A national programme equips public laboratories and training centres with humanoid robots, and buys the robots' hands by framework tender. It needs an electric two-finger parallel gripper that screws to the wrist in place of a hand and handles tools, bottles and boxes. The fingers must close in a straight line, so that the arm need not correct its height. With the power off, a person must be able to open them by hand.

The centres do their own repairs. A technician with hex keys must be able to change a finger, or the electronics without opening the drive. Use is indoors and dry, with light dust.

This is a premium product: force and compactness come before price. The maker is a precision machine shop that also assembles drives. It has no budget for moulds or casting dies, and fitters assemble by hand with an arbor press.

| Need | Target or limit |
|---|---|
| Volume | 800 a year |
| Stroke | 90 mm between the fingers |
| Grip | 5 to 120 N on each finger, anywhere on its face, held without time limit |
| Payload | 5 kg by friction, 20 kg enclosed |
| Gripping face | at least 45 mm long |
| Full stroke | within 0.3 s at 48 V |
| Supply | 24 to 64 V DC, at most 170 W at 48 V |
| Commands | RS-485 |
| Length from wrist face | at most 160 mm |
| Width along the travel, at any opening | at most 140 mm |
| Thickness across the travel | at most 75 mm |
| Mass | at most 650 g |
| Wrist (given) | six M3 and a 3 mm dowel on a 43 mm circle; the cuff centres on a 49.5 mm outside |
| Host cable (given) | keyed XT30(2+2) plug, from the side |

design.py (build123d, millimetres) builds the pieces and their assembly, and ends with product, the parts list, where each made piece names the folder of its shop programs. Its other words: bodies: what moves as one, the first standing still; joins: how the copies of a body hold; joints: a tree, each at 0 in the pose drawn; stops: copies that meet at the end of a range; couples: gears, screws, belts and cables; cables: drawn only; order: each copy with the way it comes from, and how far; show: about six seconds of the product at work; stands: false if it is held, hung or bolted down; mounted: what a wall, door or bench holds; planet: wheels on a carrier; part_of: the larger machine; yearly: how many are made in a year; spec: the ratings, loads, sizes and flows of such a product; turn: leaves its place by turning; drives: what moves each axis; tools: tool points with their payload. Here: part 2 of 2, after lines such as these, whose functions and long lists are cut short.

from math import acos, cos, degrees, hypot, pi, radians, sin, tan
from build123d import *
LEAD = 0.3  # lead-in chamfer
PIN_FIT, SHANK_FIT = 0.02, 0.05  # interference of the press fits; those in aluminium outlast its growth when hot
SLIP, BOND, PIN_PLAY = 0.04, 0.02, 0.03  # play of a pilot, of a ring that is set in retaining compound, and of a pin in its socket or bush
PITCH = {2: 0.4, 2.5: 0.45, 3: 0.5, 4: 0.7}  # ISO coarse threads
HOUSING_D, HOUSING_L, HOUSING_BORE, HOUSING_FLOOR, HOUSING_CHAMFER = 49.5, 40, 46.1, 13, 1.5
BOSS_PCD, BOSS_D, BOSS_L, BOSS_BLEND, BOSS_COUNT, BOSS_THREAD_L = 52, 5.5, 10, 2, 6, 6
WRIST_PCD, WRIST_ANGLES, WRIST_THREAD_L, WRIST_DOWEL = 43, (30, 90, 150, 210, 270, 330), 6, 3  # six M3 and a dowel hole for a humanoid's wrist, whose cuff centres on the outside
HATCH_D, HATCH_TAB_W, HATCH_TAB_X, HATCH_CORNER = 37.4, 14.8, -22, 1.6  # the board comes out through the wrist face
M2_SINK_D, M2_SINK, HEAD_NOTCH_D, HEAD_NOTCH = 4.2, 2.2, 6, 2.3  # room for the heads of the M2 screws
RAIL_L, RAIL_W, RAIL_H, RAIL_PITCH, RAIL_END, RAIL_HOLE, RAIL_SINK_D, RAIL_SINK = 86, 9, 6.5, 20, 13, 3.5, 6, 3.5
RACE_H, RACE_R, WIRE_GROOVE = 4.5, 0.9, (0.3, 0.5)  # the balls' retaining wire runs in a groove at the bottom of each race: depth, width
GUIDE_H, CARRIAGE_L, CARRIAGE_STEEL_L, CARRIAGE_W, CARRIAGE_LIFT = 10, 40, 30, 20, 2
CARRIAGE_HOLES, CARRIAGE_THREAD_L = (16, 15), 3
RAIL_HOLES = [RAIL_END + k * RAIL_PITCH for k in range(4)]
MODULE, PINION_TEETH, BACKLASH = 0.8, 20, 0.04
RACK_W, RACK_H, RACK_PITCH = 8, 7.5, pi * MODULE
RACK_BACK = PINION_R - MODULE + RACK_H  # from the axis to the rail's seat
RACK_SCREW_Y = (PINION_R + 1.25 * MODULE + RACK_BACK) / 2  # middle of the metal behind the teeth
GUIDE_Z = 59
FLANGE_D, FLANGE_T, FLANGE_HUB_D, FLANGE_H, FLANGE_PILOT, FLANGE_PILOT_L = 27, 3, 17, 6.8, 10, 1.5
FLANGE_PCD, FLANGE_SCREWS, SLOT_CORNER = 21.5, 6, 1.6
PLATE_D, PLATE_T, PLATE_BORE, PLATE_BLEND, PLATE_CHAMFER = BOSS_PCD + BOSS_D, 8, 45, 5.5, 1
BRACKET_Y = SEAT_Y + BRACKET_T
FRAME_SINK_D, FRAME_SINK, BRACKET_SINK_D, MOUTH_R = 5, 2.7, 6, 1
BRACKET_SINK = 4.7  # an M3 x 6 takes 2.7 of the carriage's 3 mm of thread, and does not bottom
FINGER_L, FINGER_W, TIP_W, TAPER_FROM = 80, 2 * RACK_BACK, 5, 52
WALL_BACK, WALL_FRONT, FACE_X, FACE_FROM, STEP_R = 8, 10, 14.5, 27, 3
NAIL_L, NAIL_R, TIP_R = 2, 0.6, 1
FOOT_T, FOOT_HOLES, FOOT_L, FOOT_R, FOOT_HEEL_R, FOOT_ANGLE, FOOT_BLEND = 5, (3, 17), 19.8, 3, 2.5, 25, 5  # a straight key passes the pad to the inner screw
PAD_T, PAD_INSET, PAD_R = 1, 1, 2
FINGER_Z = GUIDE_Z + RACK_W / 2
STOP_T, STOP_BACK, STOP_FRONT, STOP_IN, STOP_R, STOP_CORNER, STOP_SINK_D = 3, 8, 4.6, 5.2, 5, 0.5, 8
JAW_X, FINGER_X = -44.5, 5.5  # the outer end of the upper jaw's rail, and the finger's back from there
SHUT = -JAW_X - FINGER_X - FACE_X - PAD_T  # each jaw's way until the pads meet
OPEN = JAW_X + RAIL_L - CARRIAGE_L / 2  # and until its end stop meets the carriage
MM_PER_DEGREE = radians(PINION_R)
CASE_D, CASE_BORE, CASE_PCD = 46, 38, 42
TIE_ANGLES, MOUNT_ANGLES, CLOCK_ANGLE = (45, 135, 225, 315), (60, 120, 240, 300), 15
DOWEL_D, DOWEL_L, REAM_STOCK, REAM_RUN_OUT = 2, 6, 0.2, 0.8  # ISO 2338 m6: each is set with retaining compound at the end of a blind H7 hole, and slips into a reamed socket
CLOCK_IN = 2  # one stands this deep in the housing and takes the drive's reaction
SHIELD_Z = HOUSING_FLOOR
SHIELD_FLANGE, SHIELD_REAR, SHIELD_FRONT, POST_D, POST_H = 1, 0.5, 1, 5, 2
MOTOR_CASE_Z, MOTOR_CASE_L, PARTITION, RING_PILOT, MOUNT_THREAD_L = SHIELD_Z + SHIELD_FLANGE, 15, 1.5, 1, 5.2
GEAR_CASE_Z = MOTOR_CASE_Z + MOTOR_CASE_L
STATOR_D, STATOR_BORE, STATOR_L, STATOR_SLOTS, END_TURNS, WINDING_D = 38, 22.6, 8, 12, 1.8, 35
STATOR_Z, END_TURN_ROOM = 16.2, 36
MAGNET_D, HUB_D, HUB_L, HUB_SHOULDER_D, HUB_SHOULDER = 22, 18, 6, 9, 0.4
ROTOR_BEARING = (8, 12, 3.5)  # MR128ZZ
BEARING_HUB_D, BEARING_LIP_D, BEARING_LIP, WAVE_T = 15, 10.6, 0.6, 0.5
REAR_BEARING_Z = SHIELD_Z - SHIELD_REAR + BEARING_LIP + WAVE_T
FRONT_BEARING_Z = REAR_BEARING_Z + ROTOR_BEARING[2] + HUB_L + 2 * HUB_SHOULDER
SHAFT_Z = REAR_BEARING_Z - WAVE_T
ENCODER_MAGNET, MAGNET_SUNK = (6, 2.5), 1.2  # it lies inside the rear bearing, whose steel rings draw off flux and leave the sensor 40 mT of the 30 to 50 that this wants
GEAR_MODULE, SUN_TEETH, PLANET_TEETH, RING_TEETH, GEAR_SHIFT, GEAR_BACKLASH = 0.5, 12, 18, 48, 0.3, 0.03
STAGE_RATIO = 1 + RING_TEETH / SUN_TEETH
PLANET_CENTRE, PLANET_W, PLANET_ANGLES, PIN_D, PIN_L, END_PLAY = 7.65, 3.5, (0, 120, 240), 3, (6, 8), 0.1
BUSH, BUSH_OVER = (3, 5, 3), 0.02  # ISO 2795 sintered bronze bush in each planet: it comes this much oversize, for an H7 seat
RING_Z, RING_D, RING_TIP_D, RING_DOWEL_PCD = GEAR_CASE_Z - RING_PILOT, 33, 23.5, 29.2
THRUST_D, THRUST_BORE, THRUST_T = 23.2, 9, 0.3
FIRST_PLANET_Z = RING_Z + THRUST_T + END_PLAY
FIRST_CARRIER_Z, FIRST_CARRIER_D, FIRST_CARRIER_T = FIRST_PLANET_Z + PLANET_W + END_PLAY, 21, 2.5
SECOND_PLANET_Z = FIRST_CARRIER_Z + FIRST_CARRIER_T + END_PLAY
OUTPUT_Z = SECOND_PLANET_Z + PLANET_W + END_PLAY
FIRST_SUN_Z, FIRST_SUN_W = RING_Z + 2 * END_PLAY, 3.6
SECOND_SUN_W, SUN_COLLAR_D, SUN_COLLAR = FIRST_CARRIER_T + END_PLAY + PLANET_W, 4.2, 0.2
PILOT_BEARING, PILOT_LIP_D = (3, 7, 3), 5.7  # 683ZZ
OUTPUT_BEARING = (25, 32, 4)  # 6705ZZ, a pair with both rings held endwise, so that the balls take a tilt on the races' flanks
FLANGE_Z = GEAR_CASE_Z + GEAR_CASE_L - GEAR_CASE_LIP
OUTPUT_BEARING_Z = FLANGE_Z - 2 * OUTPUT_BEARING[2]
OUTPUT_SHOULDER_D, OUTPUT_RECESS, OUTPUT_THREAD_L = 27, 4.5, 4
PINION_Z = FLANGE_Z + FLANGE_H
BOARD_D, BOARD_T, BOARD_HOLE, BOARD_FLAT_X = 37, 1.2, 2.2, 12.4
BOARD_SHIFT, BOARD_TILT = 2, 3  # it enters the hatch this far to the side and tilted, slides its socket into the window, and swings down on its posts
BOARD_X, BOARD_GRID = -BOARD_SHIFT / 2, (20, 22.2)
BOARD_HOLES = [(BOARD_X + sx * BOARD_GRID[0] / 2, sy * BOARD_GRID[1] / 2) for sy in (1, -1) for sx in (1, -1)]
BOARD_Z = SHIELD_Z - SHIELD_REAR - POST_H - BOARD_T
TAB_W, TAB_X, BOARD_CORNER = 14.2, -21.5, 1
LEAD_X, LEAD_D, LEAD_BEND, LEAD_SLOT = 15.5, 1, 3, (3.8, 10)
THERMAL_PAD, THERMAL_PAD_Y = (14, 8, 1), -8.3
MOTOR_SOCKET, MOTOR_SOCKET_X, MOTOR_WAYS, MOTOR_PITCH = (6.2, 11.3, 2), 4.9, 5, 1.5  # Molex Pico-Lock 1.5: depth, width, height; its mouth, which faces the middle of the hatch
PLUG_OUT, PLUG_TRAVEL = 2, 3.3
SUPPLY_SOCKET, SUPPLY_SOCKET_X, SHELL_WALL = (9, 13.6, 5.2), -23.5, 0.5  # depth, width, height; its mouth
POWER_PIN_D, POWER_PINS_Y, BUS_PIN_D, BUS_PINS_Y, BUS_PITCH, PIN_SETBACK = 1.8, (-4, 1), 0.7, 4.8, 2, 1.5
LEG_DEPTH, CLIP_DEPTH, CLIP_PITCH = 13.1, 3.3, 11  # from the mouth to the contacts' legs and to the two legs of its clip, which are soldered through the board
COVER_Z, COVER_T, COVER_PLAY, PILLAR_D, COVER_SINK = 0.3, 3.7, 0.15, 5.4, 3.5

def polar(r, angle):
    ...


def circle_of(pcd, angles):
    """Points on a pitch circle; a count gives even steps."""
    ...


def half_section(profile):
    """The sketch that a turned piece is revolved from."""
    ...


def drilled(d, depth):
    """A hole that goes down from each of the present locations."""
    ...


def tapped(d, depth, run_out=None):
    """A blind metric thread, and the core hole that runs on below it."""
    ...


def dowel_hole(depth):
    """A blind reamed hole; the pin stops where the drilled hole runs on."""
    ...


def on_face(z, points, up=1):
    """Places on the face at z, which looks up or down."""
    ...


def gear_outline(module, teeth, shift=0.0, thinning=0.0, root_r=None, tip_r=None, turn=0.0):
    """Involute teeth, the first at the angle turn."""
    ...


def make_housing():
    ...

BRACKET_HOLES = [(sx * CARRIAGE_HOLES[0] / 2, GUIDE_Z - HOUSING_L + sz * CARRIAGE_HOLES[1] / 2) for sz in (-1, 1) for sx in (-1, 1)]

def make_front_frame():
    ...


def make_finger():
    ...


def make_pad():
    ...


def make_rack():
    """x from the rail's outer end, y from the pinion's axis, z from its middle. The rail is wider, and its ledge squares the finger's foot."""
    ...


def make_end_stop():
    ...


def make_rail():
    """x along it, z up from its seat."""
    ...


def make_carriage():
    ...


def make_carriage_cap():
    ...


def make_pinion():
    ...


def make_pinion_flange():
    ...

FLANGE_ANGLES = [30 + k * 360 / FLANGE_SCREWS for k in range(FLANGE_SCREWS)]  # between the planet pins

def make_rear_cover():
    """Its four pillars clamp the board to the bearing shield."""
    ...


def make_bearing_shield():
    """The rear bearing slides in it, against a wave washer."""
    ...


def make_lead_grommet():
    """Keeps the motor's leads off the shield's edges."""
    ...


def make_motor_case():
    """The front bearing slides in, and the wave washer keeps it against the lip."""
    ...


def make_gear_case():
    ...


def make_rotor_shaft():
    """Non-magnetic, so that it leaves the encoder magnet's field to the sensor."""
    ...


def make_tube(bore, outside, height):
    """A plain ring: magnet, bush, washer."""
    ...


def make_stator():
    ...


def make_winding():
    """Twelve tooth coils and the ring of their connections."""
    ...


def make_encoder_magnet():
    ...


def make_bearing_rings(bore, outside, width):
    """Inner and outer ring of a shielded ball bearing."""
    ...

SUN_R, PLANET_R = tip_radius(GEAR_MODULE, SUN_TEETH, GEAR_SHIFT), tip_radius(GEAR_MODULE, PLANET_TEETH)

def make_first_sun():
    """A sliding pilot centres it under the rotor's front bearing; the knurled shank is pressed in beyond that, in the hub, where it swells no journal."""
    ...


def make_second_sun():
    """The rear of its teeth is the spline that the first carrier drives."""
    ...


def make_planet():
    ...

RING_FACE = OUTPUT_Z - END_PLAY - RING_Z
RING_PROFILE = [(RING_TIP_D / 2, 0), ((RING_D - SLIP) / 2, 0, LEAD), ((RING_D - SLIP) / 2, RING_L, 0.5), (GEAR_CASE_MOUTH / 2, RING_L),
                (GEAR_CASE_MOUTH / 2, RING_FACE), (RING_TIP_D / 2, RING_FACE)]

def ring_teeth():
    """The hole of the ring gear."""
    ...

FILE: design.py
def make_ring_gear():
    """It slides into the gear case and turns there with the motor, whose case holds it by two dowels, until the tie screws are in.

    Its front rim keeps the outer rings of the output bearings against the gear case's lip.
    """
    with BuildPart() as part:
        revolve(half_section(RING_PROFILE), Axis.Z)
        extrude(ring_teeth(), amount=RING_FACE, dir=(0, 0, 1), mode=Mode.SUBTRACT)
        with Locations(on_face(0, circle_of(RING_DOWEL_PCD, 2), -1)):
            dowel_hole(DOWEL_L - PARTITION)
    return part.part


def sun_spline():
    """The hole of the first carrier: the second sun's teeth, with room for retaining compound."""
    return gear_outline(GEAR_MODULE, SUN_TEETH, GEAR_SHIFT, -0.02, SUN_R - 2.25 * GEAR_MODULE + 0.05, SUN_R + 0.05)


FIRST_CARRIER_PROFILE = [(0, 0), (FIRST_CARRIER_D / 2, 0, LEAD), (FIRST_CARRIER_D / 2, FIRST_CARRIER_T, LEAD), (0, FIRST_CARRIER_T)]


def make_first_carrier():
    with BuildPart() as part:
        revolve(half_section(FIRST_CARRIER_PROFILE), Axis.Z)
        extrude(sun_spline(), amount=FIRST_CARRIER_T, dir=(0, 0, 1), mode=Mode.SUBTRACT)
        with Locations(on_face(FIRST_CARRIER_T, circle_of(2 * PLANET_CENTRE, PLANET_ANGLES))):
            drilled(PIN_D - PIN_FIT, FIRST_CARRIER_T)
    return part.part


OUTPUT_L = FLANGE_Z - OUTPUT_Z
PILOT_SEAT = SUN_COLLAR - END_PLAY + PILOT_BEARING[2]
OUTPUT_PROFILE = [((PILOT_BEARING[1] + BOND) / 2, 0, LEAD), (OUTPUT_SHOULDER_D / 2, 0, LEAD), (OUTPUT_SHOULDER_D / 2, OUTPUT_BEARING_Z - OUTPUT_Z),
                  ((OUTPUT_BEARING[0] - BOND) / 2, OUTPUT_BEARING_Z - OUTPUT_Z), ((OUTPUT_BEARING[0] - BOND) / 2, OUTPUT_L, LEAD), (FLANGE_PILOT / 2, OUTPUT_L, LEAD), (FLANGE_PILOT / 2, OUTPUT_L - OUTPUT_RECESS),
                  (PILOT_LIP_D / 2, OUTPUT_L - OUTPUT_RECESS), (PILOT_LIP_D / 2, PILOT_SEAT), ((PILOT_BEARING[1] + BOND) / 2, PILOT_SEAT)]


def make_output_carrier():
    with BuildPart() as part:
        revolve(half_section(OUTPUT_PROFILE), Axis.Z)
        with Locations(on_face(OUTPUT_L, circle_of(2 * PLANET_CENTRE, PLANET_ANGLES))):
            drilled(PIN_D - PIN_FIT, OUTPUT_L)
        with Locations(on_face(OUTPUT_L, circle_of(FLANGE_PCD, FLANGE_ANGLES))):
            tapped(2, OUTPUT_THREAD_L)
    return part.part


def make_thrust_washer():
    """Keeps the first planets off the aluminium partition."""
    return make_tube(THRUST_BORE, THRUST_D, THRUST_T)


# ================================================================ Actuator: electrics

def board_outline():
    """A tab carries the supply socket to the window; the motor's leads and their plug pass the flat."""
    with BuildSketch() as sketch:
        Circle(BOARD_D / 2)
        with Locations((-BOARD_SHIFT, 0)):
            Circle(BOARD_D / 2, mode=Mode.INTERSECT)
        Rectangle(-TAB_X, TAB_W, align=(Align.MAX, Align.CENTER))
        with Locations((BOARD_FLAT_X, 0)):
            Rectangle(BOARD_D, BOARD_D, align=(Align.MIN, Align.CENTER), mode=Mode.SUBTRACT)
        fillet(sketch.vertices(), BOARD_CORNER)
    return sketch.sketch


def make_driver_board():
    with BuildPart() as part:
        extrude(board_outline(), amount=BOARD_T, dir=(0, 0, 1))
        with Locations(on_face(BOARD_T, BOARD_HOLES)):
            drilled(BOARD_HOLE, BOARD_T)
    return part.part


def make_thermal_pad():
    with BuildPart() as part:
        Box(*THERMAL_PAD, align=(Align.CENTER, Align.CENTER, Align.MAX))
    return part.part


SOCKET_WALL, SOCKET_BACK = 0.3, 1.5


def supply_contacts():
    """Plus, minus, bus A and bus B: diameter, y, z under the board, and the x of its leg behind the mouth."""
    middle = -SUPPLY_SOCKET[2] / 2
    return [*((POWER_PIN_D, y, middle, LEG_DEPTH) for y in POWER_PINS_Y),
            (BUS_PIN_D, BUS_PINS_Y, middle + BUS_PITCH / 2, LEG_DEPTH - BUS_PITCH), (BUS_PIN_D, BUS_PINS_Y, middle - BUS_PITCH / 2, LEG_DEPTH)]


def make_supply_socket():
    """It hangs under z = 0, with its mouth at x = 0, looking toward -x."""
    depth, width, height = SUPPLY_SOCKET
    with BuildPart() as part:
        Box(depth, width, height, align=(Align.MIN, Align.CENTER, Align.MAX))
        with Locations((0, 0, -height / 2)):
            Box(depth - SOCKET_BACK, width - 2 * SHELL_WALL, height - 2 * SHELL_WALL, align=(Align.MIN, Align.CENTER, Align.CENTER), mode=Mode.SUBTRACT)
        for d, y, z, leg_x in supply_contacts():
            with BuildLine() as contact:
                FilletPolyline((PIN_SETBACK, y, z), (leg_x, y, z), (leg_x, y, 0), radius=d)
            with BuildSketch(Plane.YZ.offset(PIN_SETBACK)):
                with Locations((y, z)):
                    Circle(d / 2)
            sweep(path=contact.line)
    return part.part


def make_motor_socket():
    """A keyed side-entry socket: it hangs under z = 0, with its mouth at x = 0, looking toward -x."""
    depth, width, height = MOTOR_SOCKET
    with BuildPart() as part:
        Box(depth, width, height, align=(Align.MIN, Align.CENTER, Align.MAX))
        with Locations((0, 0, -height / 2)):
            Box(depth - SOCKET_BACK, width - 2, height - 2 * SOCKET_WALL, align=(Align.MIN, Align.CENTER, Align.CENTER), mode=Mode.SUBTRACT)
        with Locations((depth - SOCKET_BACK, 0, -height / 2)), GridLocations(0, MOTOR_PITCH, 1, MOTOR_WAYS):  # contacts
            Box(1.5, 0.5, 0.6, align=(Align.MAX, Align.CENTER, Align.CENTER))
    return part.part


def make_motor_plug():
    """In the motor socket's coordinates."""
    depth, width, height = MOTOR_SOCKET
    with BuildPart() as part:
        with Locations((0, 0, -height / 2)):
            Box(depth - SOCKET_BACK - 1.5, width - 2 - SLIP, height - 2 * SOCKET_WALL - SLIP, align=(Align.MIN, Align.CENTER, Align.CENTER))
            Box(PLUG_OUT, width - 1, height - 0.2, align=(Align.MAX, Align.CENTER, Align.CENTER))
    return part.part


# ================================================================ Standard parts

CAP_HEAD = {2: (3.8, 1.5), 2.5: (4.5, 2), 3: (5.5, 2.5)}  # ISO 4762: head and key


def make_cap_screw(d, length):
    head, key = CAP_HEAD[d]
    with BuildPart() as part:
        revolve(half_section([(0, -length), (d / 2, -length, 0.12 * d), (d / 2, 0), (head / 2, 0), (head / 2, d, 0.09 * d), (0, d)]), Axis.Z)
        with BuildSketch(Plane.XY.offset(d)):
            RegularPolygon(key / 2, 6, major_radius=False)
        extrude(amount=-0.55 * d, mode=Mode.SUBTRACT)
    return part.part


STOP_SCREW_L = 8


def make_stop_screw():
    """DIN 7991 M4: the origin is the middle of its flat top."""
    cone = (STOP_SINK_D - 4) / 2
    with BuildPart() as part:
        revolve(half_section([(0, -STOP_SCREW_L), (2, -STOP_SCREW_L, 0.4), (2, -cone), (STOP_SINK_D / 2 - 0.15, -0.15), (STOP_SINK_D / 2 - 0.15, 0), (0, 0)]), Axis.Z)
        with BuildSketch():
            RegularPolygon(2.5 / 2, 6, major_radius=False)
        extrude(amount=-1.8, mode=Mode.SUBTRACT)
    return part.part


def make_dowel(d, length):
    with BuildPart() as part:
        revolve(half_section([(0, 0), (d / 2, 0, d / 10), (d / 2, length, d / 10), (0, length)]), Axis.Z)
    return part.part


# ================================================================ Assembly

GRIPPER = Pos(0, 0, BRACKET_Y) * Rot(90, 0, 0)
SIDES = [GRIPPER, GRIPPER * Rot(0, 0, 180)]  # upper and lower guide
JAWS = [side * Pos(JAW_X, 0, 0) for side in SIDES]
FINGERS = [jaw * Pos(FINGER_X, 0, FINGER_Z) for jaw in JAWS]
UPRIGHT, OVER = Rot(-90, 0, 0), Rot(180, 0, 0)


def at(z, point=(0, 0)):
    return GRIPPER * Pos(*point, z)


def planet_places(z, turn=Rot(0, 0, 0)):
    return [GRIPPER * turn * Rot(0, 0, a) * Pos(PLANET_CENTRE, 0, z) for a in PLANET_ANGLES]


# A tooth of the pinion stands in a gap of each rack; each gear of the train is turned to suit.
OUTPUT_ANGLE = (90 - (JAW_X % RACK_PITCH) / MM_PER_DEGREE) % (360 / PINION_TEETH)
CARRIER_ANGLE, ROTOR_ANGLE = OUTPUT_ANGLE * STAGE_RATIO, OUTPUT_ANGLE * STAGE_RATIO ** 2
PLANET_RATIO = -RING_TEETH / PLANET_TEETH
OUTPUT_TURN, CARRIER_TURN, ROTOR_TURN = (Rot(0, 0, a) for a in (OUTPUT_ANGLE, CARRIER_ANGLE, ROTOR_ANGLE))
FIRST_PLANETS = [p * Rot(0, 0, 180 / PLANET_TEETH + CARRIER_ANGLE * PLANET_RATIO) for p in planet_places(FIRST_PLANET_Z, CARRIER_TURN)]
SECOND_PLANETS = [p * Rot(0, 0, 180 / PLANET_TEETH + OUTPUT_ANGLE * PLANET_RATIO) for p in planet_places(SECOND_PLANET_Z, OUTPUT_TURN)]

if __name__ == "__main__":
    rail, carriage, carriage_cap, rack, finger, pad, end_stop = make_rail(), make_carriage(), make_carriage_cap(), make_rack(), make_finger(), make_pad(), make_end_stop()
    planet, stop_screw, dowel = make_planet(), make_stop_screw(), make_dowel(DOWEL_D, DOWEL_L)
    bush = make_tube(BUSH[0] + PIN_PLAY, BUSH[1] + BUSH_OVER, BUSH[2])
    first_pin, second_pin = make_dowel(PIN_D, PIN_L[0]), make_dowel(PIN_D, PIN_L[1])
    rotor_inner, rotor_outer = make_bearing_rings(*ROTOR_BEARING)
    pilot_inner, pilot_outer = make_bearing_rings(*PILOT_BEARING)
    output_inner, output_outer = make_bearing_rings(*OUTPUT_BEARING)
    m2x6, m2x10, m2x16, m2x20, m25x10, m3x6, m3x10 = (make_cap_screw(*size) for size in ((2, 6), (2, 10), (2, 16), (2, 20), (2.5, 10), (3, 6), (3, 10)))
    guides = [side * Pos(0, RACK_BACK, GUIDE_Z) * UPRIGHT for side in SIDES]
    assembly = Compound(children=[
        at(0) * make_housing(),  # Housing-1
        at(HOUSING_L) * make_front_frame(),  # Front frame-1
        *[at(HOUSING_L + PLATE_T - FRAME_SINK, p) * m25x10 for p in circle_of(BOSS_PCD, BOSS_COUNT)],  # Frame screw
        *[guide * carriage for guide in guides],  # Carriage
        *[guide * Rot(0, 0, a) * Pos(CARRIAGE_STEEL_L / 2, 0, 0) * carriage_cap for guide in guides for a in (0, 180)],  # Carriage cap
        *[side * Pos(x, BRACKET_Y - BRACKET_SINK, HOUSING_L + z) * UPRIGHT * m3x6 for side in SIDES for x, z in BRACKET_HOLES],  # Carriage screw
        *[jaw * Pos(0, RACK_BACK, GUIDE_Z) * UPRIGHT * rail for jaw in JAWS],  # Rail
        *[jaw * Pos(0, 0, GUIDE_Z) * rack for jaw in JAWS],  # Rack
        *[jaw * Pos(x, RACK_BACK + RAIL_H - RAIL_SINK, GUIDE_Z) * UPRIGHT * m3x6 for jaw in JAWS for x in RAIL_HOLES],  # Rail screw
        *[place * finger for place in FINGERS],  # Finger
        *[place * Pos(FACE_X, 0, 0) * Plane.YZ.location * pad for place in FINGERS],  # Pad
        *[place * Pos(x, RACK_SCREW_Y, FOOT_T) * m3x10 for place in FINGERS for x in FOOT_HOLES],  # Finger screw
        *[jaw * Pos(RAIL_L, RACK_SCREW_Y, GUIDE_Z) * Rot(0, 90, 0) * end_stop for jaw in JAWS],  # End stop
        *[jaw * Pos(RAIL_L + STOP_T, RACK_SCREW_Y, GUIDE_Z) * Rot(0, 90, 0) * stop_screw for jaw in JAWS],  # Stop screw
        at(PINION_Z) * OUTPUT_TURN * make_pinion(),  # Pinion-1
        at(FLANGE_Z) * OUTPUT_TURN * make_pinion_flange(),  # Pinion flange-1
        *[at(FLANGE_Z + FLANGE_T) * OUTPUT_TURN * Pos(p) * m2x6 for p in circle_of(FLANGE_PCD, FLANGE_ANGLES)],  # Flange screw
        at(GEAR_CASE_Z) * make_gear_case(),  # Gear case-1
        *[at(OUTPUT_BEARING_Z + k * OUTPUT_BEARING[2]) * output_outer for k in (1, 0)],  # Output bearing outer
        *[at(OUTPUT_BEARING_Z + k * OUTPUT_BEARING[2]) * output_inner for k in (1, 0)],  # Output bearing inner
        at(OUTPUT_Z) * OUTPUT_TURN * make_output_carrier(),  # Output carrier-1
        at(OUTPUT_Z + PILOT_SEAT - PILOT_BEARING[2]) * pilot_outer,  # Pilot bearing outer-1
        at(OUTPUT_Z + PILOT_SEAT - PILOT_BEARING[2]) * pilot_inner,  # Pilot bearing inner-1
        at(RING_Z) * make_ring_gear(),  # Ring gear-1
        *[place * planet for place in FIRST_PLANETS + SECOND_PLANETS],  # Planet
        *[place * Pos(0, 0, (PLANET_W - BUSH[2]) / 2) * bush for place in FIRST_PLANETS + SECOND_PLANETS],  # Planet bush
        *[place * Pos(0, 0, END_PLAY) * first_pin for place in FIRST_PLANETS],  # First planet pin
        *[place * Pos(0, 0, END_PLAY) * second_pin for place in SECOND_PLANETS],  # Second planet pin
        at(FIRST_CARRIER_Z) * CARRIER_TURN * make_first_carrier(),  # First carrier-1
        at(FIRST_CARRIER_Z) * CARRIER_TURN * make_second_sun(),  # Second sun-1
        at(FIRST_SUN_Z) * ROTOR_TURN * make_first_sun(),  # First sun-1
        at(RING_Z) * make_thrust_washer(),  # Thrust washer-1
        *[at(RING_Z - PARTITION, p) * dowel for p in circle_of(RING_DOWEL_PCD, 2)],  # Dowel
        at(HOUSING_FLOOR - CLOCK_IN, polar(CASE_PCD / 2, CLOCK_ANGLE)) * dowel,  # Dowel-3
        at(MOTOR_CASE_Z) * make_motor_case(),  # Motor case-1
        at(STATOR_Z) * make_stator(),  # Stator-1
        at(STATOR_Z) * make_winding(),  # Stator winding-1
        at(SHAFT_Z) * make_rotor_shaft(),  # Rotor shaft-1
        at(STATOR_Z) * make_tube(HUB_D, MAGNET_D, STATOR_L),  # Rotor magnet-1
        at(SHAFT_Z + MAGNET_SUNK) * make_encoder_magnet(),  # Encoder magnet-1
        *[at(z) * rotor_outer for z in (FRONT_BEARING_Z, REAR_BEARING_Z)],  # Rotor bearing outer
        *[at(z) * rotor_inner for z in (FRONT_BEARING_Z, REAR_BEARING_Z)],  # Rotor bearing inner
        at(REAR_BEARING_Z - WAVE_T) * make_tube(10.2, 11.8, WAVE_T),  # Wave washer-1
        at(SHIELD_Z) * make_bearing_shield(),  # Bearing shield-1
        at(SHIELD_Z - SHIELD_REAR) * make_lead_grommet(),  # Lead grommet-1
        at(SHIELD_Z - SHIELD_REAR, (BOARD_X, THERMAL_PAD_Y)) * make_thermal_pad(),  # Thermal pad-1
        *[at(SHIELD_Z, p) * OVER * m2x20 for p in circle_of(CASE_PCD, TIE_ANGLES)],  # Tie screw
        at(BOARD_Z) * make_driver_board(),  # Driver board-1
        at(BOARD_Z, (SUPPLY_SOCKET_X, 0)) * make_supply_socket(),  # Supply socket-1
        at(BOARD_Z, (MOTOR_SOCKET_X, 0)) * make_motor_socket(),  # Motor socket-1
        at(BOARD_Z, (MOTOR_SOCKET_X, 0)) * make_motor_plug(),  # Motor plug-1
        *[at(COVER_Z + COVER_SINK, p) * OVER * m2x10 for p in BOARD_HOLES],  # Board screw
        at(COVER_Z) * make_rear_cover(),  # Rear cover-1
        *[at(M2_SINK, p) * OVER * m2x16 for p in circle_of(CASE_PCD, MOUNT_ANGLES)],  # Mount screw
    ])


# ================================================================ Product

def copies(name, *numbers):
    return [f"{name}-{n}" for n in numbers]


def spot(place):
    return [round(v, 4) for v in place.position]


def thread(d, start, end, male=False):
    return {"male": male, "d": d, "pitch": PITCH[d], "from": start, "to": end}


FRONT, BACK, UP, DOWN, LEFT, RIGHT = [0, -1, 0], [0, 1, 0], [0, 0, 1], [0, 0, -1], [-1, 0, 0], [1, 0, 0]
ANODISED, BLACK_STEEL = "#303136 anodised aluminium", "blackened steel"
GUIDE = "linear guide MGN9H, stainless, rail 86 long"
MOTOR = "frameless brushless motor 38 x 8, 64 V, 0.075 N m/A, 0.12 N m rated, 0.27 N m peak, with thermistor; its magnet ring has its own yoke"
PLANET_PIN = "hardened dowel pin ISO 8734 3 x {}"
SMALL_BEARING = "ball bearing MR128ZZ 8 x 12 x 3.5, clearance MC4"  # 8 to 13 microns, of which the pressed inner ring takes 4
MOTOR_CONNECTOR = "Molex Pico-Lock 1.5, 5 ways, 3 A, keyed plug and socket"
RANGE = [round(-SHUT / MM_PER_DEGREE, 2), round(OPEN / MM_PER_DEGREE, 2)]


def made(folder, material, finish):
    return {"folder": folder, "material": material, "finish": finish}


def screw(size):
    return {"bought": f"ISO4762 {size}", "finish": BLACK_STEEL}


def jaw_copies(n):
    return [*(f"{name}-{n}" for name in ("Rail", "Rack", "Finger", "Pad", "End stop", "Stop screw")),
            *copies("Rail screw", *range(4 * n - 3, 4 * n + 1)), *copies("Finger screw", 2 * n - 1, 2 * n)]


def put(names, side=None, travel=20):
    return {"put": [names] if isinstance(names, str) else names, **({"from": side, "travel": travel} if side else {})}


def bearing(name, n):
    return [f"{name} outer-{n}", f"{name} inner-{n}"]


def jaw_steps(n, outward, stop_side):
    """The carriage never leaves its rail: it is run aside for the screws that it covers, and the end stop keeps it on.

    On the finished gripper, opening the jaws uncovers the second rail screw and shutting them the third.
    """
    carriage = [f"Carriage-{n}", *copies("Carriage cap", 2 * n - 1, 2 * n)]
    aside = lambda distance: {"aside": {name: [distance * v for v in stop_side] for name in carriage}}
    return [
        {"group": f"guide {n}", "steps": [
            put([f"Rail-{n}", *carriage]), put(f"Rack-{n}", [-v for v in outward]),
            {**put(copies("Rail screw", 4 * n - 3, 4 * n - 2), outward), **aside(RAIL_PITCH * 0.7)},
            {**put(copies("Rail screw", 4 * n - 1, 4 * n), outward), **aside(-RAIL_PITCH * 0.8)},
            put(f"End stop-{n}", stop_side), put(f"Stop screw-{n}", stop_side)]},
        put(f"@guide {n}", FRONT, 40), put(copies("Carriage screw", *range(4 * n - 3, 4 * n + 1)), outward)]


def finger_steps(n, inward):
    """The pad is bonded to the loose finger. The inner screw's head comes in under the gripping face."""
    return [{"group": f"finger {n}", "steps": [put(f"Finger-{n}"), put(f"Pad-{n}", inward, 10)]}, put(f"@finger {n}", FRONT, 30), put(f"Finger screw-{2 * n - 1}", FRONT, 90),
            {"put": [f"Finger screw-{2 * n}"], "path": [[12 * v for v in FRONT], [8 * v for v in inward], [80 * v for v in FRONT]]}]


def planet_steps(*numbers):
    """Each bush is pressed home on a shouldered mandrel of 3.03, which sizes its bore: 0.02 to 0.03 of play is left on the m6 pin."""
    return [step for n in numbers for step in ({"group": f"planet {n}", "steps": [put(f"Planet-{n}"), put(f"Planet bush-{n}", FRONT)]}, put(f"@planet {n}", BACK))]

def motor_lead(k, finish):
    """Past the board's flat, along the cover and back into the plug: 33 mm, so that the plug reaches 18 mm out of the wrist face."""
    y, plug_x, plug_z = (k - (MOTOR_WAYS - 1) / 2) * MOTOR_PITCH, MOTOR_SOCKET_X - PLUG_OUT, BOARD_Z - MOTOR_SOCKET[2] / 2
    low_z = plug_z - 2 * LEAD_BEND
    way = [(LEAD_X, STATOR_Z - END_TURNS, BACK), (LEAD_X, low_z + LEAD_BEND, BACK), (LEAD_X - LEAD_BEND, low_z, LEFT), (plug_x, low_z, LEFT),
           (plug_x - LEAD_BEND, low_z + LEAD_BEND, FRONT), (plug_x, plug_z, RIGHT)]
    return {"d": LEAD_D, "finish": finish, "through": [["frame", spot(at(z, (x, y))), heading] for x, z, heading in way]}


product = {
    "name": "Two-finger rack-and-pinion parallel gripper",
    "yearly": 800,
    "pieces": {
        "Housing": made("housing", "aluminium 6061-T6", ANODISED),
        "Front frame": made("front_frame", "aluminium 6061-T6", ANODISED),
        "Finger": made("finger", "aluminium 7075-T6", ANODISED),
        "Pad": made("pad", "rubber NBR", "black rubber"),
        "End stop": made("end_stop", "aluminium 7075-T6", ANODISED),
        "Rack": made("rack", "stainless steel 420", "stainless steel"),
        "Pinion": made("pinion", "case-hardening steel 16MnCr5", BLACK_STEEL),
        "Pinion flange": made("pinion_flange", "aluminium 7075-T6", ANODISED),
        "Gear case": made("gear_case", "aluminium 6061-T6", ANODISED),
        "Output carrier": made("output_carrier", "aluminium 7075-T6", "aluminium"),
        "Ring gear": made("ring_gear", "alloy steel 42CrMo4", "steel"),
        "Planet": made("planet", "case-hardening steel 16MnCr5", "steel"),
        "First carrier": made("first_carrier", "alloy steel 42CrMo4", "steel"),
        "First sun": made("first_sun", "case-hardening steel 16MnCr5", "steel"),
        "Second sun": made("second_sun", "case-hardening steel 16MnCr5", "steel"),
        "Thrust washer": made("thrust_washer", "spring steel", "steel"),
        "Motor case": made("motor_case", "aluminium 6061-T6", "aluminium"),
        "Rotor shaft": made("rotor_shaft", "stainless steel 303", "stainless steel"),
        "Bearing shield": made("bearing_shield", "aluminium 6061-T6", "aluminium"),
        "Lead grommet": made("lead_grommet", "PA12", "black plastic"),
        "Rear cover": made("rear_cover", "aluminium 6061-T6", ANODISED),
        "Driver board": made("driver_board", "FR4", "black plastic"),
        "Rail": {"bought": GUIDE, "material": "stainless steel 420", "finish": "stainless steel", "grams": 32},
        "Carriage": {"bought": GUIDE, "material": "stainless steel 420", "finish": "#606268 stainless steel", "grams": 24,
                     "threads": [thread(3, [x, y, GUIDE_H], [x, y, GUIDE_H - CARRIAGE_THREAD_L]) for x in (-CARRIAGE_HOLES[0] / 2, CARRIAGE_HOLES[0] / 2) for y in (-CARRIAGE_HOLES[1] / 2, CARRIAGE_HOLES[1] / 2)]},
        "Carriage cap": {"bought": GUIDE, "material": "acetal (POM)", "finish": "black plastic", "grams": 1},
        "Stator": {"bought": MOTOR, "material": "electrical steel M270-35A", "finish": "steel", "grams": 26},
        "Stator winding": {"bought": MOTOR, "material": "copper", "finish": "copper", "grams": 14},
        "Rotor magnet": {"bought": MOTOR, "material": "NdFeB", "finish": "nickel", "grams": 7.5},
        "Encoder magnet": {"bought": "encoder magnet, N35SH disc of 6 by 2.5, magnetised across its diameter", "material": "NdFeB", "finish": "nickel", "grams": 0.5},
        "Wave washer": {"bought": "wave washer 10.2 x 11.8 x 0.1, free height 1.1, 10 N at 0.5", "material": "spring steel", "finish": "steel", "grams": 0.05},
        "Rotor bearing outer": {"bought": SMALL_BEARING, "material": "bearing steel 100Cr6", "finish": "steel", "grams": 0.7},
        "Rotor bearing inner": {"bought": SMALL_BEARING, "material": "bearing steel 100Cr6", "finish": "steel", "grams": 0.4},
        "Output bearing outer": {"bought": "thin-section ball bearing 6705ZZ 25 x 32 x 4", "material": "bearing steel 100Cr6", "finish": "steel", "grams": 4.5},
        "Output bearing inner": {"bought": "thin-section ball bearing 6705ZZ 25 x 32 x 4", "material": "bearing steel 100Cr6", "finish": "steel", "grams": 2.6},
        "Pilot bearing outer": {"bought": "BEARING 683"},
        "Pilot bearing inner": {"bought": "BEARING 683"},
        "Planet bush": {"bought": "oil-filled sintered bronze bush ISO 2795 3 x 5 x 3", "material": "sintered bronze", "finish": "bronze", "grams": 0.25},
        "Thermal pad": {"bought": "silicone thermal gap pad 14 x 8, 3 W/mK, self-adhesive, free thickness 1.25", "material": "silicone", "finish": "#8fa3b8 plastic", "grams": 0.3},
        "First planet pin": {"bought": PLANET_PIN.format(PIN_L[0]), "material": "bearing steel 100Cr6", "finish": "steel", "grams": 0.33},
        "Second planet pin": {"bought": PLANET_PIN.format(PIN_L[1]), "material": "bearing steel 100Cr6", "finish": "steel", "grams": 0.44},
        "Dowel": {"bought": f"ISO2338 {DOWEL_D}x{DOWEL_L}"},
        "Supply socket": {"bought": "Amass XT30PW(2+2)-M keyed socket, two power contacts of 15 A and two for the bus", "material": "PA6-GF30 V0", "finish": "black plastic", "grams": 1.6},
        "Motor socket": {"bought": MOTOR_CONNECTOR, "material": "PA6-GF30 V0", "finish": "black plastic", "grams": 0.3},
        "Motor plug": {"bought": MOTOR_CONNECTOR, "material": "PA6-GF30 V0", "finish": "white plastic", "grams": 0.2},
        # Every screw goes in with medium-strength threadlocker, which no join can say
        "Frame screw": screw("M2.5x10"), "Carriage screw": screw("M3x6"), "Rail screw": screw("M3x6"), "Finger screw": screw("M3x10"),
        "Flange screw": screw("M2x6"), "Tie screw": screw("M2x20"), "Board screw": screw("M2x10"), "Mount screw": screw("M2x16"),
        "Stop screw": {"bought": "countersunk socket screw DIN 7991 M4x8", "material": "bolt steel 23MnB4", "finish": BLACK_STEEL, "grams": 0.95,
                       "threads": [thread(4, [0, 0, -2], [0, 0, -STOP_SCREW_L], male=True)]},
    },
    "bodies": {
        "frame": ["Housing-1"],
        "output": ["Pinion-1", "Pinion flange-1", *copies("Flange screw", *range(1, 7)), "Output carrier-1", *copies("Output bearing inner", 1, 2),
                   "Pilot bearing outer-1", *copies("Second planet pin", 1, 2, 3)],
        "upper jaw": jaw_copies(1),
        "lower jaw": jaw_copies(2),
        "carrier": ["First carrier-1", "Second sun-1", "Pilot bearing inner-1", *copies("First planet pin", 1, 2, 3)],
        "rotor": ["Rotor shaft-1", "Rotor magnet-1", "Encoder magnet-1", "First sun-1", *copies("Rotor bearing inner", 1, 2)],
        **{f"planet {n}": [f"Planet-{n}", f"Planet bush-{n}"] for n in range(1, 7)},
    },
    "joins": [
        ["Pad-1", "Finger-1", "glue"], ["Pad-2", "Finger-2", "glue"],
        ["Pinion-1", "Pinion flange-1", "press"], ["Pilot bearing outer-1", "Output carrier-1", "glue"],
        *[[f"Output bearing outer-{n}", "Gear case-1", "press"] for n in (1, 2)], *[[f"Output bearing inner-{n}", "Output carrier-1", "glue"] for n in (1, 2)],
        *[[f"First planet pin-{n}", "First carrier-1", "press"] for n in (1, 2, 3)], *[[f"Second planet pin-{n}", "Output carrier-1", "press"] for n in (1, 2, 3)],
        ["Second sun-1", "First carrier-1", "glue"],  # a spline carries the torque, and retaining compound takes up its play
        ["First sun-1", "Rotor shaft-1", "press"],
        *[[f"Planet bush-{n}", f"Planet-{n}", "press"] for n in range(1, 7)],
        ["Lead grommet-1", "Bearing shield-1", "glue"], ["Thermal pad-1", "Bearing shield-1", "glue"],
        ["Dowel-1", "Ring gear-1", "glue"], ["Dowel-2", "Ring gear-1", "glue"], ["Dowel-3", "Motor case-1", "glue"],
        ["Stator-1", "Motor case-1", "glue"], ["Rotor magnet-1", "Rotor shaft-1", "glue"], ["Encoder magnet-1", "Rotor shaft-1", "glue"],
        *[[f"Rotor bearing inner-{n}", "Rotor shaft-1", "press"] for n in (1, 2)],
        ["Supply socket-1", "Driver board-1", "solder"], ["Motor socket-1", "Driver board-1", "solder"],
    ],
    "joints": [
        {"name": "pinion", "type": "hinge", "on": "frame", "moves": "output", "at": spot(at(OUTPUT_BEARING_Z + OUTPUT_BEARING[2])), "axis": FRONT, "range": RANGE},
        {"name": "upper jaw", "type": "slide", "on": "frame", "moves": "upper jaw", "at": spot(SIDES[0] * Pos(0, RACK_BACK + RACE_H, GUIDE_Z)), "axis": LEFT, "range": [-SHUT, OPEN]},
        {"name": "lower jaw", "type": "slide", "on": "frame", "moves": "lower jaw", "at": spot(SIDES[1] * Pos(0, RACK_BACK + RACE_H, GUIDE_Z)), "axis": RIGHT, "range": [-SHUT, OPEN]},
        {"name": "carrier", "type": "hinge", "on": "output", "moves": "carrier", "at": spot(at(OUTPUT_Z + PILOT_SEAT / 2)), "axis": FRONT},
        {"name": "rotor", "type": "hinge", "on": "frame", "moves": "rotor", "at": spot(at(STATOR_Z + STATOR_L / 2)), "axis": FRONT},
        *[{"name": f"planet {n}", "type": "hinge", "on": "carrier" if n < 4 else "output", "moves": f"planet {n}", "at": spot(place * Pos(0, 0, PLANET_W / 2)), "axis": FRONT}
          for n, place in enumerate(FIRST_PLANETS + SECOND_PLANETS, 1)],
    ],
    "couples": [
        *[{"follows": jaw, "drive": "pinion", "ratio": MM_PER_DEGREE, "between": [f"Rack-{n}", "Pinion-1"]} for n, jaw in enumerate(("upper jaw", "lower jaw"), 1)],
        *[{"follows": f"planet {n}", "drive": "pinion", "ratio": PLANET_RATIO, "between": [f"Planet-{n}", "Ring gear-1"], "planet": True} for n in (4, 5, 6)],
        {"follows": "carrier", "drive": "pinion", "ratio": STAGE_RATIO - 1, "between": ["Second sun-1", "Planet-4"], "planet": True},
        *[{"follows": f"planet {n}", "drive": "pinion", "ratio": STAGE_RATIO * PLANET_RATIO, "between": [f"Planet-{n}", "Ring gear-1"], "planet": True} for n in (1, 2, 3)],
        {"follows": "rotor", "drive": "pinion", "ratio": STAGE_RATIO ** 2, "between": ["First sun-1", "Planet-1"], "planet": True},
    ],
    "stops": [
        {"joint": "upper jaw", "at": OPEN, "between": ["End stop-1", "Carriage cap-1"]},
        {"joint": "lower jaw", "at": OPEN, "between": ["End stop-2", "Carriage cap-3"]},
        {"joint": "upper jaw", "at": -SHUT, "between": ["Pad-1", "Pad-2"]},
        {"joint": "lower jaw", "at": -SHUT, "between": ["Pad-2", "Pad-1"]},
    ],
    # Through 25:1 and a quarter of loss, most of it in the planets' bushes, the motor gives 2.2 N m at 1.6 A, and 5 at its peak of 3.6 A.
    # The peak only starts and stops the jaws: the controller limits a grip to 120 N on each pad, which takes 2 N m.
    # It gives more only while the rotor turns as planned, and grips with the full 120 N unless the host commands less.
    # At 27 rad/s the back EMF is 58 V between leads, so 64 V shuts 90 mm in 0.21 s; 48 V gives 22 rad/s.
    "drives": [{"joint": "pinion", "by": ["Stator-1", "Rotor magnet-1"], "rated": 2.2, "peak": 5, "speed": 1547, "brake": False}],
    "tools": [{"on": "Pad-1", "at": spot(FINGERS[0] * Pos(FACE_X + PAD_T, 0, TAPER_FROM)), "payload_kg": 5}],
    # Rails: VM, 24 to 64 V, 3.5 A peak, from the host through the supply socket J1 (plus, minus, RS-485 A and B) and the 5 A fuse F1, feeds the bridge,
    # and through R14 the gate driver; +3V3, 0.12 A, from the step-down converter U4 with its catch diode D2, feeds the controller, the encoder and the transceiver.
    # Surges: D1 holds VM under the 100 V of its parts, and blows the fuse on a reversed supply; D3 holds the gate driver under its 80 V.
    # Over 68 V the controller brakes by shorting the winding through the low transistors.
    # Motor: bridge Q1 to Q6 under U2, three leads to J2, 3.6 A peak (2.5 A rms). Thermistor: two leads to J2, read by the controller U1.
    # The leads pass the grommet with their contacts crimped on, and these are clicked into the plug while the motor is on the bench.
    # Encoder: U3 on the board, over the rotor's magnet, no cable. It is absolute over one turn of the rotor: after power-up U1 waits for the host's command, then opens the jaws slowly, at 20 N,
    # onto their end stops to find the turn, and from then on the controller brings them to rest before these.
    # There is no brake, fan or stop button: the host cuts VM, which lets go of the load. On a time-out of the bus U1 keeps its last grip.
    "cables": [motor_lead(k, finish) for k, finish in enumerate(("red rubber", "yellow rubber", "blue rubber", "white rubber", "black rubber"))],
    "order": [
        put("Gear case-1"), put(bearing("Output bearing", 1), BACK, 30), put(bearing("Output bearing", 2), BACK, 30),
        {"group": "output carrier", "steps": [put("Output carrier-1"), put(copies("Second planet pin", 1, 2, 3), BACK), put(bearing("Pilot bearing", 1), BACK)]},
        put("@output carrier", BACK, 30),
        {"group": "ring", "steps": [put("Ring gear-1"), put(copies("Dowel", 1, 2), BACK)]}, put("@ring", BACK),
        {"group": "pinion", "steps": [put("Pinion flange-1"), put("Pinion-1", FRONT)]}, put("@pinion", FRONT), put(copies("Flange screw", *range(1, 7)), FRONT, 30),
        *planet_steps(4, 5, 6),
        {"group": "first carrier", "steps": [put("First carrier-1"), put(copies("First planet pin", 1, 2, 3), BACK), put("Second sun-1", FRONT)]},
        put("@first carrier", BACK), *planet_steps(1, 2, 3), put("Thrust washer-1", BACK),
        {"group": "motor", "steps": [
            put("Motor case-1"), put("Dowel-3", BACK), put(["Stator-1", "Stator winding-1"], BACK),
            {"group": "rotor", "steps": [put("Rotor shaft-1"), put("Rotor magnet-1", BACK), put("Encoder magnet-1", BACK), put("First sun-1", FRONT),
                                         put(bearing("Rotor bearing", 1), FRONT), put(bearing("Rotor bearing", 2), BACK)]},
            put("@rotor", BACK, 30), put("Wave washer-1", BACK), put("Bearing shield-1", BACK), put(["Lead grommet-1", "Thermal pad-1"], BACK)]},
        put("@motor", BACK), put(copies("Tie screw", 1, 2, 3, 4), BACK, 30),
        put("Housing-1", BACK, 50), put(copies("Mount screw", 1, 2, 3, 4), BACK, 30),
        put("Front frame-1", FRONT, 40), put(copies("Frame screw", *range(1, 7)), FRONT, 40),
        *jaw_steps(1, UP, RIGHT), *jaw_steps(2, DOWN, LEFT), *finger_steps(1, RIGHT), *finger_steps(2, LEFT),
        # The board goes in last, through the wrist face, and is changed the same way: four screws and one plug.
        {"group": "board", "steps": [put("Driver board-1"), put(["Supply socket-1", "Motor socket-1"], BACK)]},
        {"put": ["@board"], "turn": {"at": spot(at(BOARD_Z, ((SUPPLY_SOCKET_X + HATCH_TAB_X) / 2, 0))), "axis": UP, "angle": BOARD_TILT},
         "path": [[BOARD_SHIFT * v for v in RIGHT], [20 * v for v in BACK]]},
        {"put": ["Motor plug-1"], "path": [[PLUG_TRAVEL * v for v in LEFT], [12 * v for v in BACK]]}, put("Rear cover-1", BACK), put(copies("Board screw", 1, 2, 3, 4), BACK),
    ],
    "show": [{"move": {"pinion": RANGE[1]}, "seconds": 1.2}, {"move": {"pinion": RANGE[0]}, "seconds": 1.8},
             {"move": {"pinion": RANGE[1]}, "seconds": 1.6}, {"move": {"pinion": 0}, "seconds": 1.4}],
    "stands": False, "mounted": ["Housing-1"], "part_of": "robot arm",
    "spec": {
        "size": [89, 143, 67], "grams": 625,
        "volts": 48, "watts": 170,  # the usual supply; it takes 24 to 64 V
        "mates": [["Housing-1", f"PCD {WRIST_PCD}"]],
        "work": [{"drive": "pinion", "by": "motor", "out": "upper jaw", "travel": 45, "newtons": 120, "rated": 2200}],
        # The full grip at each tip, half of an enclosed 20 kg across each finger, and the drive's peak.
        "loads": [*({"on": f"Finger-{n}", "newtons": newtons, "way": way, "at": spot(place * Pos(FACE_X, 0, z))} for n, place, outward in zip((1, 2), FINGERS, (LEFT, RIGHT))
                    for newtons, way, z in ((120, outward, FINGER_L - NAIL_L), (98, DOWN, TAPER_FROM))), {"joint": "pinion", "newton_metres": 5}],
    },
}
